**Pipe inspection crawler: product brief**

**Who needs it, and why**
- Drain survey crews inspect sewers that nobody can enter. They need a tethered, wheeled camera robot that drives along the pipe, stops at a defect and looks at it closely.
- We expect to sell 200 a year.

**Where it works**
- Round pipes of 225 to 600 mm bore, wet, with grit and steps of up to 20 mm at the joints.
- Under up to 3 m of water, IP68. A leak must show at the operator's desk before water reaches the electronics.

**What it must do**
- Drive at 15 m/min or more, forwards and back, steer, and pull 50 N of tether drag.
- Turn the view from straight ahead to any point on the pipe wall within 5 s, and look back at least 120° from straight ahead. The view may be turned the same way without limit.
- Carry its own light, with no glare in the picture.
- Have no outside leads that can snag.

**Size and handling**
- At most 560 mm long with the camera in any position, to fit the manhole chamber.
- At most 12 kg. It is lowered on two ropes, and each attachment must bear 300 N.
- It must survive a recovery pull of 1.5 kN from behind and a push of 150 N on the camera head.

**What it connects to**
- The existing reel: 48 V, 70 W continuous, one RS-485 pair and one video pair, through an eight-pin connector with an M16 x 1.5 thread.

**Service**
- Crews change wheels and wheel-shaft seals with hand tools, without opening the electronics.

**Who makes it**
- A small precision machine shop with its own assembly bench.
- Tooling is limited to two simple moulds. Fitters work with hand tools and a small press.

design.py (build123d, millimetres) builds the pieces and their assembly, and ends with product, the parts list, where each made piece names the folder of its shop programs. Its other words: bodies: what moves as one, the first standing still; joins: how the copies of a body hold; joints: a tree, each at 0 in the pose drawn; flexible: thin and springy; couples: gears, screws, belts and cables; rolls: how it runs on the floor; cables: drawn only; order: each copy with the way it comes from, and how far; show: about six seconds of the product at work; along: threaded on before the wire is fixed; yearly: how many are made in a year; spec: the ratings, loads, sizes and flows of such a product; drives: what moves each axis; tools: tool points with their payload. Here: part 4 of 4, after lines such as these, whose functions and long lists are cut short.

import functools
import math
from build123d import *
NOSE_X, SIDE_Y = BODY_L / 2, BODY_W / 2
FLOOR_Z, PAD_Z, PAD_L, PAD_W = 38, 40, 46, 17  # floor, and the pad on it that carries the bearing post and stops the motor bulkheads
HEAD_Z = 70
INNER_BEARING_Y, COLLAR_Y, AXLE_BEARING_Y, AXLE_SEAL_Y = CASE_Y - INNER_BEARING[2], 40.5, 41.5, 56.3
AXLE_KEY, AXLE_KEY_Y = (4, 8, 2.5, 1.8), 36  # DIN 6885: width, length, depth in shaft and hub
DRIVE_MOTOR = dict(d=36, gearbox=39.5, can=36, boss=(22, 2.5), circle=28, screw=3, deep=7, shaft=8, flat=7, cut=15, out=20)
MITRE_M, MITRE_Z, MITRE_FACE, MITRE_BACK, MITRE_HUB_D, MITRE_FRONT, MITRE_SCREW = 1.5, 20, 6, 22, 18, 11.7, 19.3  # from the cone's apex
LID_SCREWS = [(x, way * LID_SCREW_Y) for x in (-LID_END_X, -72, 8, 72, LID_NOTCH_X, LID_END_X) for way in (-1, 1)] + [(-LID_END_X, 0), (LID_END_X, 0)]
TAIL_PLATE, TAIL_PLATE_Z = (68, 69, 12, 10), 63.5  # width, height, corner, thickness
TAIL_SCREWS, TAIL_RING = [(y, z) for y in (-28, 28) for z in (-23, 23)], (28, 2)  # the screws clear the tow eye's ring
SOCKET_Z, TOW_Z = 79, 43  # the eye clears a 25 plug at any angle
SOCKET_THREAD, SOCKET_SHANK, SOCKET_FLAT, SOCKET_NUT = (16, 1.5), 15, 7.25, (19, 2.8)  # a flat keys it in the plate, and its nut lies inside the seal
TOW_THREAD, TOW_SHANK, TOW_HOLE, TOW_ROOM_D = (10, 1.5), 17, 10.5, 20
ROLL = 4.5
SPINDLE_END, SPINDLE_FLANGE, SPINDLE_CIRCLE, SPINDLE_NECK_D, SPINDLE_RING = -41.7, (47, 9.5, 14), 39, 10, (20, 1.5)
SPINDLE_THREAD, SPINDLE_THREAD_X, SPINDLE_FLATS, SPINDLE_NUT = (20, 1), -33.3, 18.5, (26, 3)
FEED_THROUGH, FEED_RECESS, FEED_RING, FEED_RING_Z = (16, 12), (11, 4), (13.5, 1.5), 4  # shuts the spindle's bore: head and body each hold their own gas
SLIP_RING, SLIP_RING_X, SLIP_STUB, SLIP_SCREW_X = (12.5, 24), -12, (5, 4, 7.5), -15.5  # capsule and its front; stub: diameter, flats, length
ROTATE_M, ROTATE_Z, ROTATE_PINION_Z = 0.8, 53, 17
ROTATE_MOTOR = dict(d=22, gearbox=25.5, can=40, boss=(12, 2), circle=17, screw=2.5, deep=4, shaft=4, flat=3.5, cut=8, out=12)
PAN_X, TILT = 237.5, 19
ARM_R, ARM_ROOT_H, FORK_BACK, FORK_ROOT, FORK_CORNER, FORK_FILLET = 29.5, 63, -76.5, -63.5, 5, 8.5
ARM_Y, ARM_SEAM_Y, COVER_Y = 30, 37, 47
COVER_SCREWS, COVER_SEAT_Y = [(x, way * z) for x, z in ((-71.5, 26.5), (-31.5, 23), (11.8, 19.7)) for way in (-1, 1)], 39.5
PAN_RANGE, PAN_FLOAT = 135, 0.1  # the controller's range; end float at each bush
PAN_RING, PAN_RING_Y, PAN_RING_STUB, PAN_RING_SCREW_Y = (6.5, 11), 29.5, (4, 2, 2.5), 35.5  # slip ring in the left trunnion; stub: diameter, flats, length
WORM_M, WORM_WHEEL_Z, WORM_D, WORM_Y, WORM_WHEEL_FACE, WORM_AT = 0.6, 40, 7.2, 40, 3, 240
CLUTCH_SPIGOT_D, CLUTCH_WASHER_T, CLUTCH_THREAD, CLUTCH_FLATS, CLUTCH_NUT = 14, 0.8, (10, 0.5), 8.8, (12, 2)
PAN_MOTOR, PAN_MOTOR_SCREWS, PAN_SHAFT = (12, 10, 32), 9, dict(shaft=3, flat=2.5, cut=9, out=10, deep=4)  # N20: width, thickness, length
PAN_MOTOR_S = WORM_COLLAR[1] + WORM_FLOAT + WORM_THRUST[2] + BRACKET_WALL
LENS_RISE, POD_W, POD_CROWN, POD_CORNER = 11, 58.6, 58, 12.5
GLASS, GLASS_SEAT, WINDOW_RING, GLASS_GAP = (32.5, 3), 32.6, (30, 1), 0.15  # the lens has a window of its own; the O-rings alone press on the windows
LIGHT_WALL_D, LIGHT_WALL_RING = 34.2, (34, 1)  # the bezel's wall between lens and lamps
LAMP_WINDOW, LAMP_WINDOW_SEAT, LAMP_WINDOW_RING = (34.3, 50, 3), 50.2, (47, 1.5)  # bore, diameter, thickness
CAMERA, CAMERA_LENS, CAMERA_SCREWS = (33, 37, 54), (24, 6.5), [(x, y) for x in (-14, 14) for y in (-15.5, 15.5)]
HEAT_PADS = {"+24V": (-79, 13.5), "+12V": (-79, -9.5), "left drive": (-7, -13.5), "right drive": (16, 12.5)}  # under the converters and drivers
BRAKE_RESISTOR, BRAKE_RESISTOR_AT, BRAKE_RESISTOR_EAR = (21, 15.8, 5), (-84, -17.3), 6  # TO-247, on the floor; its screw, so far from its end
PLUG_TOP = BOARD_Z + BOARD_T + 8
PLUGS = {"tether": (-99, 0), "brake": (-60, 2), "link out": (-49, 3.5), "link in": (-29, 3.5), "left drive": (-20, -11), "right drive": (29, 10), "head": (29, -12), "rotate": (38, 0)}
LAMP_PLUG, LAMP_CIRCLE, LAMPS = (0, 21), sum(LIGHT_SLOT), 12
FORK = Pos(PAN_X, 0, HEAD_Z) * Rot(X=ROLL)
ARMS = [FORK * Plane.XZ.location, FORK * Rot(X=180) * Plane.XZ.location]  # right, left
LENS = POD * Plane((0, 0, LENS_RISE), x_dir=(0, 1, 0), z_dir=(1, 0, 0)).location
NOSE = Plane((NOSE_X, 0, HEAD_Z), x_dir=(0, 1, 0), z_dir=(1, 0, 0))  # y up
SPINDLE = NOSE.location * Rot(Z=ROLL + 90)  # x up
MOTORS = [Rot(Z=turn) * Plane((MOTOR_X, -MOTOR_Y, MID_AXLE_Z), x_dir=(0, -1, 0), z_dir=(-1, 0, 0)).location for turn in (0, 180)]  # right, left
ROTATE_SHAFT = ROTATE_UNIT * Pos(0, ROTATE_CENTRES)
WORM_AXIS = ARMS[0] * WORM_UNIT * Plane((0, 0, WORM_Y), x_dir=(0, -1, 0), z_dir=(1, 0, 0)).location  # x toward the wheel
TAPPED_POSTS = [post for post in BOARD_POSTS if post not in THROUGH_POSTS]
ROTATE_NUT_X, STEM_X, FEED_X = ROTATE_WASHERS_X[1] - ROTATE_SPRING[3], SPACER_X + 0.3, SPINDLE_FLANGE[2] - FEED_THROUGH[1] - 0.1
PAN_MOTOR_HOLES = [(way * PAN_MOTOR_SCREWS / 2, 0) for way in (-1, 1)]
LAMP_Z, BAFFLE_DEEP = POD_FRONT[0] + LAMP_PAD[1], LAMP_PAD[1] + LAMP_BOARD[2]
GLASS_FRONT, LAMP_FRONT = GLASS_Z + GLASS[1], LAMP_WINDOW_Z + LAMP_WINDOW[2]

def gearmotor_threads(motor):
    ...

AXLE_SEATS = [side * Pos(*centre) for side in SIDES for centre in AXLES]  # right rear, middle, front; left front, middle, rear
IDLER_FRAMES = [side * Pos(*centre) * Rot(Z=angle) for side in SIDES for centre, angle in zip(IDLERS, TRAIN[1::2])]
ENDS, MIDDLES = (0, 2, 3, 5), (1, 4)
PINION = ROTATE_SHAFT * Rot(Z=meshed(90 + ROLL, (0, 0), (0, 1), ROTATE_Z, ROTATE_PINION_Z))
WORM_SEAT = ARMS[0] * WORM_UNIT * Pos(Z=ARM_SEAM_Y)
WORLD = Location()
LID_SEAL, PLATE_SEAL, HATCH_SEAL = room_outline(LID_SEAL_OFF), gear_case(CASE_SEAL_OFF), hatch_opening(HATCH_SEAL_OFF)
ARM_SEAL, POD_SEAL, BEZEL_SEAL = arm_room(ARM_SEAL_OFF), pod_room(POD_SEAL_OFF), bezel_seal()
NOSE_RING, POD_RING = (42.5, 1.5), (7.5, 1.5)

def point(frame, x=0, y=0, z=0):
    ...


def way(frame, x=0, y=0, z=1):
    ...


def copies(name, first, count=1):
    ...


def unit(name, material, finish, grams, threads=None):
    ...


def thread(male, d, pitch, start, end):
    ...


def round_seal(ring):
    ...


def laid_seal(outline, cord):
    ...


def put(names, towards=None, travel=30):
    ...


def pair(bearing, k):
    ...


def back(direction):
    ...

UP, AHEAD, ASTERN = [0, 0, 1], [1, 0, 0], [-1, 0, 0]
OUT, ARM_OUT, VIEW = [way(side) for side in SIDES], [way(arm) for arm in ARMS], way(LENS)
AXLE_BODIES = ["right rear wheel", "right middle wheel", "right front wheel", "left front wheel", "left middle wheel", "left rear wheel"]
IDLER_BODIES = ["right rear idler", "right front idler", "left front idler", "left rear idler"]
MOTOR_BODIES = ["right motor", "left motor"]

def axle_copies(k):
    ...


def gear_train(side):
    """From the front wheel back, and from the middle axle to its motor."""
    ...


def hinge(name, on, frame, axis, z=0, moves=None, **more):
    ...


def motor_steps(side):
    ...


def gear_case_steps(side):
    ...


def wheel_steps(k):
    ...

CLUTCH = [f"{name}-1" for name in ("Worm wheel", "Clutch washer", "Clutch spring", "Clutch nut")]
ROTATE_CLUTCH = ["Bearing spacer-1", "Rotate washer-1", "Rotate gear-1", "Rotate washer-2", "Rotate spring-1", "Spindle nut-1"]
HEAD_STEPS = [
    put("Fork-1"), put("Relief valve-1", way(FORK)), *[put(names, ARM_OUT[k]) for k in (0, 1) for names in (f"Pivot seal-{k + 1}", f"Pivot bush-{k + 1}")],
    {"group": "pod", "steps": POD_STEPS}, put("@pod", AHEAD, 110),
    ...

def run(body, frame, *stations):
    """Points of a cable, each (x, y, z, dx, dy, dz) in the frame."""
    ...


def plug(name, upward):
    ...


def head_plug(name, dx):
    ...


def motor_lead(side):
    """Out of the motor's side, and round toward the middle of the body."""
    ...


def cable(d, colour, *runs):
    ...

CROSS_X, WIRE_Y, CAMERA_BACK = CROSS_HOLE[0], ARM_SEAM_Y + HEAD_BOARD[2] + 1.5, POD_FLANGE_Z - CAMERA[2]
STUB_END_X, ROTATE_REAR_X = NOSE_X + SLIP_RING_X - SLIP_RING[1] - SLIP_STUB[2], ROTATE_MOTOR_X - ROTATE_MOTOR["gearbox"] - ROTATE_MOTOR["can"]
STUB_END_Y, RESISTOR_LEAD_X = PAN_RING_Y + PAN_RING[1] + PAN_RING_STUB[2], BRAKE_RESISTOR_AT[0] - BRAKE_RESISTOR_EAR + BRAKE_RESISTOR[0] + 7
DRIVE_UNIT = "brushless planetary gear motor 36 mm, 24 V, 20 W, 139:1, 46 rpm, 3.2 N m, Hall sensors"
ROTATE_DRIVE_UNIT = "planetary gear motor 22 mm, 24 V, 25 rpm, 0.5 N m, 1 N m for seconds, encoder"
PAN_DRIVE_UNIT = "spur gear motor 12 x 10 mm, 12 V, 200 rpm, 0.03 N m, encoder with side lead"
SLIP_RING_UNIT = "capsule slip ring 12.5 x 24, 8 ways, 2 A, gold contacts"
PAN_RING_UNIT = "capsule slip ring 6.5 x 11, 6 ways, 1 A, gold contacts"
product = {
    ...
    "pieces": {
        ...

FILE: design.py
        "Socket nut": unit("thin panel nut M16x1.5, hexagon 19, 2.8 thick, brass", "brass", "nickel", 3.1, thread(False, *SOCKET_THREAD, (0, 0, 0), (0, 0, SOCKET_NUT[1]))),
        "Clutch nut": unit("thin panel nut M10x0.5, hexagon 12, 2 thick, brass", "brass", "nickel", 0.8, thread(False, *CLUTCH_THREAD, (0, 0, 0), (0, 0, CLUTCH_NUT[1]))),
        "Stay spacer": unit("round spacer M2 x 5, bore 2.2, outside 4, nylon", "PA6", "white plastic", 0.05),
        "Pan magnet": unit("ring magnet 12 x 8 x 3, magnetised across, neodymium", "neodymium", "nickel", 1.4),
        "Spindle nut": unit("self-locking slotted lock nut M20x1, 26 x 3, with nylon patch", "stainless steel A2", "stainless steel", 4.5, thread(False, *SPINDLE_THREAD, (0, 0, 0), (0, 0, SPINDLE_NUT[1]))),
        "Mitre gear": unit("mitre gear, module 1.5, 20 teeth, hardened, 8 mm D bore", "steel C45", "blackened steel", 29, thread(False, 3, 0.5, (3, 0, MITRE_SCREW), (MITRE_HUB_D / 2, 0, MITRE_SCREW))),
        "Axle seal": unit("rotary shaft seal 15 x 24 x 7, type DC, two sprung lips, 1 bar either way, nbr", "rubber", "black rubber", 4.3),
        "Spindle seal": unit("rotary shaft seal 30 x 45 x 7, type DC, two sprung lips, 1 bar either way, nbr", "rubber", "black rubber", 13),
        "Pivot seal": unit("rotary glide ring for shaft 14, groove 18.9 x 2.2, double-acting, 100 bar, filled PTFE with its O-ring, nbr", "rubber", "black rubber", 0.4),
        "Lid seal": laid_seal(LID_SEAL, 2), "Side plate seal": laid_seal(PLATE_SEAL, 1.5), "Front cover seal": laid_seal(HATCH_SEAL, 1.5),
        "Arm cover seal": laid_seal(ARM_SEAL, 1.5), "Pod rear seal": laid_seal(POD_SEAL, 1.5), "Bezel seal": laid_seal(BEZEL_SEAL, 1.5),
        "Rear plate seal": round_seal(TAIL_RING), "Nose housing seal": round_seal(NOSE_RING), "Spindle flange seal": round_seal(SPINDLE_RING),
        "Trunnion seal": round_seal(POD_RING), "Window seal": round_seal(WINDOW_RING), "Lamp window seal": round_seal(LAMP_WINDOW_RING),
        "Light wall seal": round_seal(LIGHT_WALL_RING), "Feed-through seal": round_seal(FEED_RING),
        "Drive motor": unit(DRIVE_UNIT, "steel", "steel", 320, gearmotor_threads(DRIVE_MOTOR)), "Drive motor shaft": unit(DRIVE_UNIT, "steel", "steel", 10),
        "Rotate motor": unit(ROTATE_DRIVE_UNIT, "steel", "steel", 95, gearmotor_threads(ROTATE_MOTOR)), "Rotate motor shaft": unit(ROTATE_DRIVE_UNIT, "steel", "steel", 2),
        "Pan motor": unit(PAN_DRIVE_UNIT, "steel", "zinc steel", 10.5, [thread(False, 1.6, 0.35, (x, 0, 0), (x, 0, -1.5))[0] for x, _ in PAN_MOTOR_HOLES]),
        "Pan motor shaft": unit(PAN_DRIVE_UNIT, "steel", "steel", 0.7),
        "Slip ring capsule": unit(SLIP_RING_UNIT, "PC", "black plastic", 7), "Slip ring core": unit(SLIP_RING_UNIT, "PC", "black plastic", 2),
        "Pan slip ring capsule": unit(PAN_RING_UNIT, "PC", "black plastic", 1.2), "Pan slip ring core": unit(PAN_RING_UNIT, "PC", "black plastic", 0.3),
        "Feed-through": unit("potted feed-through 16 x 12, 8 pins, 2 A, gas-tight to 5 bar", "brass", "nickel", 9),
        "Brake resistor": unit("power resistor TO-247, 8.2 ohm, 100 W, insulated base", "ceramic", "black plastic", 3.5),
        "Camera": unit("zoom block camera, 1/4 inch, 10x, 12 V 3 W, composite video", "steel", "black paint", 95, [thread(False, 2, 0.4, (x, y, 0), (x, y, -5))[0] for x, y in CAMERA_SCREWS]),
        "Window": unit("sapphire window 32.5 x 3, thickness within 0.05", "glass", "clear", 10),
        "Tether socket": unit("sealed bulkhead connector, 8 pins, 5 A, M16x1.5 with a flat, IP68, with its O-ring", "stainless steel 316", "stainless steel", 41, thread(True, *SOCKET_THREAD, (0, 0, 0), (0, 0, -SOCKET_SHANK))),
        "Tow eye": unit("eye bolt DIN580 M10, 230 kg, stainless A2", "stainless steel A2", "stainless steel", 93, thread(True, *TOW_THREAD, (0, 0, 0), (0, 0, -TOW_SHANK))),
        "Fill valve": unit("fill valve M5 with cap and seal", "brass", "nickel", 4, thread(True, 5, 0.8, (0, 0, 0), (0, 0, -6))),
        "Relief valve": unit("relief valve M5, 1 bar, with seal", "stainless steel 316", "stainless steel", 4, thread(True, 5, 0.8, (0, 0, 0), (0, 0, -5))),
    },
    "bodies": {
        "chassis": ["Body-1"],
        **{name: axle_copies(k) for k, name in enumerate(AXLE_BODIES)},
        **{name: [f"Idler gear-{k}", f"Idler bush-{k}"] for k, name in enumerate(IDLER_BODIES, 1)},
        **{name: [f"Drive motor shaft-{k}", f"Mitre gear-{k}", f"Mitre screw-{k}", f"Shaft bearing inner-{k}"] for k, name in enumerate(MOTOR_BODIES, 1)},
        "pinion": ["Rotate motor shaft-1", "Rotate pinion-1", "Pinion screw-1"],
        "fork": [*(f"{name}-1" for name in ("Fork", "Spindle", "Spindle bearing inner", "Slip ring capsule", "Slip ring screw", "Feed-through", "Feed-through seal", "Spindle flange seal", "Relief valve",
                                            "Pan motor bracket", "Worm steady", "Steady screw", "Pan motor", "Head board", "Stay spacer", "Slip ring stay", "Stay screw", "Pan slip ring core")), *ROTATE_CLUTCH,
                 *(copy for name in ("Arm cover", "Arm cover seal", "Pivot seal", "Pivot bush", "Worm thrust outer", "Bracket screw", "Pan motor screw", "Head board screw") for copy in copies(name, 1, 2)),
                 *copies("Spindle screw", 1, 4), *copies("Arm cover screw", 1, 2 * len(COVER_SCREWS))],
        "worm": ["Worm-1", "Worm screw-1", "Pan motor shaft-1", *copies("Worm thrust inner", 1, 2)],
        "pod": [*(f"{name}-1" for name in ("Pod shell", "Drive trunnion", "Cable trunnion", "Pan slip ring capsule", "Pan slip ring screw", "Pan magnet", "Camera", "Lamp pad", "Lamp board", "Light baffle",
                                           "Window", "Window seal", "Lamp window", "Lamp window seal", "Light wall seal", "Bezel", "Bezel seal", "Pod rear cover", "Pod rear seal")), "Fill valve-2", *CLUTCH,
                *(copy for name in ("Trunnion seal", "Trunnion screw") for copy in copies(name, 1, 2)),
                *(copy for name in ("Camera screw", "Bezel screw", "Pod rear screw") for copy in copies(name, 1, 4))],
    },
    "joins": [
        *[[f"Idler pin-{k}", "Body-1", "press"] for k in range(1, 5)], *[[f"Idler bush-{k}", f"Idler gear-{k}", "press"] for k in range(1, 5)],
        *[[f"Axle seal-{k + 1}", f"Side plate-{k // 3 + 1}", "press"] for k in range(6)], ["Spindle seal-1", "Nose housing-1", "press"],
        *[[f"Body bearing outer-{k + 1}", "Body-1", "press"] for k in range(6)], *[[f"Axle bearing outer-{k + 1}", f"Side plate-{k // 3 + 1}", "press"] for k in range(6)],
        ["Spindle bearing outer-1", "Nose housing-1", "press"], ["Spindle bush-1", "Rotate bulkhead-1", "press"], *[[f"Pivot bush-{k}", "Fork-1", "press"] for k in (1, 2)],
        *[[f"Shaft bearing outer-{k}", "Bearing post-1", "press"] for k in (1, 2)],
        ["Lamp pad-1", "Lamp board-1", "glue"], *[[pad, "Board carrier-1", "glue"] for pad in copies("Heat pad", 1, len(HEAT_PADS))], ["Pan magnet-1", "Cable trunnion-1", "glue"],
    ],
    "joints": [
        *[hinge(name, "chassis", frame, [0, 1, 0], AXLE_BEARING_Y) for name, frame in zip(AXLE_BODIES, AXLE_SEATS)],
        *[hinge(name, "chassis", frame, [0, 1, 0], AXLE_KEY_Y) for name, frame in zip(IDLER_BODIES, IDLER_FRAMES)],
        *[hinge(name, "chassis", frame, AHEAD) for name, frame in zip(MOTOR_BODIES, MOTORS)],
        hinge("rotate", "chassis", NOSE.location, AHEAD, moves="fork"),
        hinge("pinion", "chassis", ROTATE_SHAFT, AHEAD),
        hinge("pan", "fork", FORK, ARM_OUT[0], moves="pod", range=[-PAN_RANGE - TILT, PAN_RANGE - TILT]),
        hinge("worm", "fork", WORM_AXIS, way(WORM_AXIS)),
    ],
    "couples": [
        *gear_train(0), *gear_train(1),
        {"follows": "pinion", "drive": "rotate", "ratio": -ROTATE_Z / ROTATE_PINION_Z, "between": ["Rotate pinion-1", "Rotate gear-1"]},
        {"follows": "worm", "drive": "pan", "ratio": WORM_WHEEL_Z, "between": ["Worm-1", "Worm wheel-1"]},
    ],
    "drives": [
        {"joint": "right front wheel", "by": ["Drive motor-1", "Drive motor shaft-1"], "rated": 3, "peak": 6, "speed": 276},
        {"joint": "left front wheel", "by": ["Drive motor-2", "Drive motor shaft-2"], "rated": 3, "peak": 6, "speed": 276},
        {"joint": "rotate", "by": ["Rotate motor-1", "Rotate motor shaft-1"], "rated": 1.3, "peak": 2.5, "speed": 48},  # the peak is where the clutch slips
        {"joint": "pan", "by": ["Pan motor-1", "Pan motor shaft-1"], "rated": 0.3, "peak": 0.5, "speed": 30},  # the peak is where the clutch slips
    ],
    "tools": [{"on": "Window-1", "at": point(LENS, z=GLASS_FRONT), "payload_kg": 0}],
    "rolls": {"along": AHEAD, "wheels": [[AXLE_BODIES[k], f"Tyre-{n}"] for n, k in enumerate(ENDS, 1)]},
    # Rails. 48 V, 1.5 A and 2.9 A at peak, on two contacts a pole: from the reel by the tether socket and the fuse of the power board; the reel's stop button cuts it, and with it every drive.
    # 24 V, 5 A: step-down converter on the power board, by three wires of the link cable to the two three-phase drivers and the rotate bridge of the control board.
    # Above 26.4 V a chopper, which the rail itself feeds, switches in the brake resistor by the brake cable: it takes the 3.4 A that the wheels can return before they skid, at 28 V.
    # 12 V, 1.1 A: second converter and a 1.5 A fuse, by the link cable, the control board, two ways a pole of the slip ring and the feed-through to the head board; on to the pod by a 1 A fuse.
    # 5 V, 0.03 A: a regulator for the video driver. 3.3 V, 0.1 A: a regulator on the control board and one on the head board.
    # Drive motors with their Hall sensors: a DRV8313 each, whose comparator ends the pulse at 2.1 A, and the controller's inputs, by the two drive cables.
    # Rotate motor and encoder: DRV8871, held to 0.24 A, by the rotate cable. Pan motor and encoder: DRV8871 of the head board, held to 0.3 A, by the pan cable.
    # Camera (12 V, zoom, video) and lamps (the head board's switch, 0.5 A): by the pod cable and the pan slip ring. The head board reads the pod's angle from the magnet.
    # Pressure sensors and inclinometers sit on the control and head boards. RS-485 passes through the slip ring, the link cable and the tether; its transceivers bear 70 V, and 25 V between their grounds.
    # Video has its own return from the camera to the power board, whose driver sends it balanced up a pair of the tether to an isolating transformer in the reel.
    # Each data and video line of the tether enters by a self-resetting blocker and a clamp on the power board, and so bears a short to the 48 V for good.
    "cables": [
        cable(3, "black", run("chassis", WORLD, (SOCKET_SHANK - TAIL_PLATE[3] - NOSE_X, 0, SOCKET_Z, 1, 0, 0), (-127.5, 0, SOCKET_Z, 1, 0, 0), (-118, 0, SOCKET_Z + 9.5, 0, 0, 1), (-118, 0, PLUG_TOP, 0, 0, 1), (-108.5, 0, PLUG_TOP + 9.5, 1, 0, 0), plug("tether", False))),
        cable(1.3, "red", run("chassis", WORLD, plug("link out", True), (-39, PLUGS["link in"][1], PLUG_TOP + 10, 1, 0, 0), plug("link in", False))),  # a ribbon of eleven
        cable(3, "grey", motor_lead(1), run("chassis", WORLD, (-48.5, -19.5, 71, 1, 0, 0), (-39, -19.5, 80.5, 0, 0, 1), (-39, -19.5, PLUG_TOP, 0, 0, 1), (-29.5, -15.25, PLUG_TOP + 10.3, 19, 8.5, 0), plug("left drive", False))),

        cable(2, "red", run("chassis", WORLD, (RESISTOR_LEAD_X, BRAKE_RESISTOR_AT[1] - 5, FLOOR_Z + 2.6, 1, 0, 0), (-53, -23.3, 50, 0, 0, 1), (-53, -23.3, 63, 0, 0, 1), (-46, -23.3, 70, 1, 0, 0), (-39, -23.3, 77, 0, 0, 1),
                            (-39, -23.3, 94, 0, 0, 1), (-45, -17, 105, -1, 1.1, 0.3), (-55.5, -3.4, PLUG_TOP + 7, -1, 1.2, 0), plug("brake", False))),
        cable(3, "grey", motor_lead(0), run("chassis", WORLD, (58, 17, 80, -1, 0, 0), (48, 17, 90, 0, 0, 1), (48, 17, PLUG_TOP, 0, 0, 1), (38.5, 13.5, PLUG_TOP + 10, -19, -7, 0), plug("right drive", False))),
        cable(2, "blue", run("chassis", WORLD, (ROTATE_REAR_X, 0, 106.2, -1, 0, 0), (44.6, 0, 106.2, -1, 0, 0), plug("rotate", False))),
        cable(0.9, "yellow", run("chassis", WORLD, (STUB_END_X, 0, HEAD_Z, -1, 0, 0), (103.5, -1.8, 72.4, 0, -0.6, 0.8), (103.5, -12, 86, 0, -0.6, 0.8), (97, -16.5, 92, -1, 0, 0), (62, -16, 106, -1, 0, 0),
                                 (37, PLUGS["head"][1], PLUG_TOP + 8, -1, 0, 0), plug("head", False))),  # a ribbon of eight, in a plug of nine ways that fits no drive's socket
        cable(2, "yellow", run("fork", SPINDLE, (0, 0, SLIP_RING_X, 0, 0, 1), (0, 0, FEED_X, 0, 0, 1))),
        cable(2, "yellow", run("fork", FORK, (NOSE_X + FEED_X + FEED_THROUGH[1] - FEED_RECESS[1] - PAN_X, 0, 1.2, 1, 0, 0), (CROSS_X - 6.4, 0, 1.2, 1, 0, 0), (CROSS_X, 6.4, 1.2, 0, 1, 0)),
              run("fork", ARMS[1], (CROSS_X, -1.2, WIRE_Y - 6.4, 0, 0, 1), (CROSS_X + 6.4, -1.2, WIRE_Y, 1, 0, 0), (-56, -3.2, WIRE_Y, 1, -0.6, 0), head_plug("slip ring", 1))),
        cable(1.6, "blue", run("fork", WORM_SEAT, (PAN_MOTOR_S + 26.5, PAN_MOTOR[0] / 2, WORM_Y - ARM_SEAM_Y, 0, 1, 0)), run("fork", ARMS[0], (-53, -1.2, WORM_Y, -1, 0, 0), (CROSS_X + 6, -1.2, WORM_Y, -1, 0, 0), (CROSS_X, -1.2, WORM_Y - 6, 0, 0, -1)),
              run("fork", ARMS[1], (CROSS_X, 1.2, WIRE_Y - 6, 0, 0, 1), (CROSS_X + 6, 1.2, WIRE_Y, 1, 0, 0), head_plug("pan", 1))),
        cable(0.6, "black", run("fork", ARMS[1], (0, 0, STUB_END_Y, 0, 0, 1), (-2, 0, STUB_END_Y + 2, -1, 0, 0), (-12, -3, 43, -1, -0.4, -0.4), head_plug("pod", -1))),  # a ribbon of six, in a plug of seven ways that does not fit the pan motor's socket
        cable(1.4, "black", run("pod", LENS, (PAN_RING_Y, -LENS_RISE + 0.8, 0, -1, 0, 0), (23.5, -LENS_RISE + 0.8, 0, -1, 0, 0), (18.7, -LENS_RISE + 0.8, -4.8, 0, 0, -1), (18.7, -LENS_RISE, CAMERA_BACK - 1, 0, 0, -1),
                                (12.7, -LENS_RISE, CAMERA_BACK - 7, -1, 0, 0), (6.7, -LENS_RISE, CAMERA_BACK - 1, 0, 0, 1), (6.7, -LENS_RISE, CAMERA_BACK, 0, 0, 1))),
        # The lamps' lead is put on with the face, and has a plug in line behind the camera
        cable(1.2, "white", run("pod", LENS, (PAN_RING_Y, -LENS_RISE - 0.8, 0, -1, 0, 0), (23.5, -LENS_RISE - 0.8, 0, -1, 0, 0), (18.7, -LENS_RISE - 0.8, -4.8, 0, 0, -1), (18.7, -LENS_RISE - 2, CAMERA_BACK - 4, 0, 0, -1),
                                (15, -LENS_RISE + 1, CAMERA_BACK - 9.3, -0.4, 1, 0), (2, LAMP_PLUG[1] - 5, CAMERA_BACK - 7, -0.4, 1, 0), (*LAMP_PLUG, CAMERA_BACK - 1, 0, 0, 1), (*LAMP_PLUG, LAMP_Z - 1, 0, 0, 1))),
    ],
    # Wheel screws, set screws, the clutch nut, the socket's nut and the screws of drives, bulkheads and stays are set in removable thread locker; gears, clutches, bushes and seals are greased.
    # The slip rings' leads get their plugs on the bench, once they are through spindle or trunnion. The steps leave both out
    "order": [
        put("Body-1"),
        *[put(pair("Body bearing", k + 1), OUT[k // 3]) for k in range(6)], *[put(copies("Idler pin", 2 * side + 1, 2), OUT[side]) for side in (0, 1)],
        put("Brake resistor-1", UP, 80), put("Brake resistor screw-1", UP, 80),
        {"group": "post", "steps": [put("Bearing post-1"), put(pair("Shaft bearing", 1), AHEAD), put(pair("Shaft bearing", 2), ASTERN)]}, put("@post", UP, 80), put(copies("Post screw", 1, 2), UP, 80),
        *motor_steps(0), *motor_steps(1),
        {"group": "rotate drive", "steps": [put("Rotate bulkhead-1"), put("Spindle bush-1", ASTERN),
                                            put(["Rotate motor-1", "Rotate motor shaft-1"], ASTERN), put(copies("Rotate motor screw", 1, 4), AHEAD),
                                            put("Rotate pinion-1", AHEAD), put("Pinion screw-1", way(PINION, 1, 0, 0), 15), put("Pinion bridge-1", AHEAD), put(copies("Bridge screw", 1, 2), ASTERN, 80)]},
        *gear_case_steps(0), *gear_case_steps(1),
        # The head goes into the open body, where gear and pinion are seen to mesh; the bulkhead finds its place on the spindle's tail before it is screwed down
        put("@rotate drive", UP, 80), {"group": "head", "steps": HEAD_STEPS}, put("@head", AHEAD, 60), put(copies("Nose screw", 1, 2), UP, 70), put(copies("Rotate bulkhead screw", 1, 2), UP, 80),
        {"put": ["Rotate stay-1"], "path": [[-3, 0, 0], [0, 9.5, 0], [0, 0, 13], [0, 17, 30]]}, {"put": ["Rotate stay screw-1"], "path": [[-8, 0, 0], [0, 10.5, 0], [0, 0, 40]]},
        {"group": "tail", "steps": [put("Rear plate-1"), put("Tether socket-1", ASTERN), put("Socket nut-1", AHEAD), put("Tow eye-1", ASTERN), put("Tow eye nut-1", AHEAD), put("Rear plate seal-1", AHEAD, 10)]},
        put("Relief valve-2", ASTERN), put("@tail", ASTERN), put(copies("Rear plate screw", 1, 4), ASTERN, 60),
        {"group": "boards", "steps": [put("Board carrier-1"), put(copies("Heat pad", 1, len(HEAT_PADS)), UP), put(["Power board-1", "Control board-1"], UP), put(copies("Board screw", 1, len(TAPPED_POSTS)), UP)]},
        put("@boards", UP), put(copies("Carrier screw", 1, 2), UP), put(copies("Long board screw", 1, 2), UP),
        put("Lid seal-1", UP), put("Lid-1", UP, 40), put(copies("Lid screw", 1, len(LID_SCREWS)), UP), put(copies("Blanking screw", 1, 2), UP),
        put("Front cover seal-1", UP), put("Front cover-1", UP), put(copies("Front cover screw", 1, 4), UP), put("Fill valve-1", UP),
        *[put(names, OUT[side]) for side in (0, 1) for names in (f"Lifting eye-{side + 1}", copies("Eye screw", 2 * side + 1, 2))],
        *[step for k in MIDDLES + ENDS for step in wheel_steps(k)],
    ],
    "show": [
        {"light": True, "move": {"rotate": -ROLL, "pan": -TILT}, "seconds": 0.8},  # the wheels turn only with the head upright and ahead
        {"move": {"roll": 300}, "seconds": 2},
        {"move": {"pan": 70}, "seconds": 1.2},
        {"move": {"rotate": 360}, "seconds": 2.4},
        {"move": {"pan": -80}, "seconds": 1.4},
        {"move": {"pan": 0}, "seconds": 0.8},
    ],
    "spec": {
        "grams": 10000,
        "volts": 48, "watts": 70, "ip": 68,
        "loads": [{"on": "Tow eye-1", "newtons": 1500, "way": ASTERN}, {"in": "Body-1", "bar": 0.83}, {"in": "Pod shell-1", "bar": 0.83},
                  {"on": "Lifting eye-1", "newtons": 300, "way": UP}, {"on": "Fork-1", "newtons": 150, "way": back(UP), "at": point(FORK, 0, ARM_SEAM_Y - 3, ARM_R)}],
    },
}
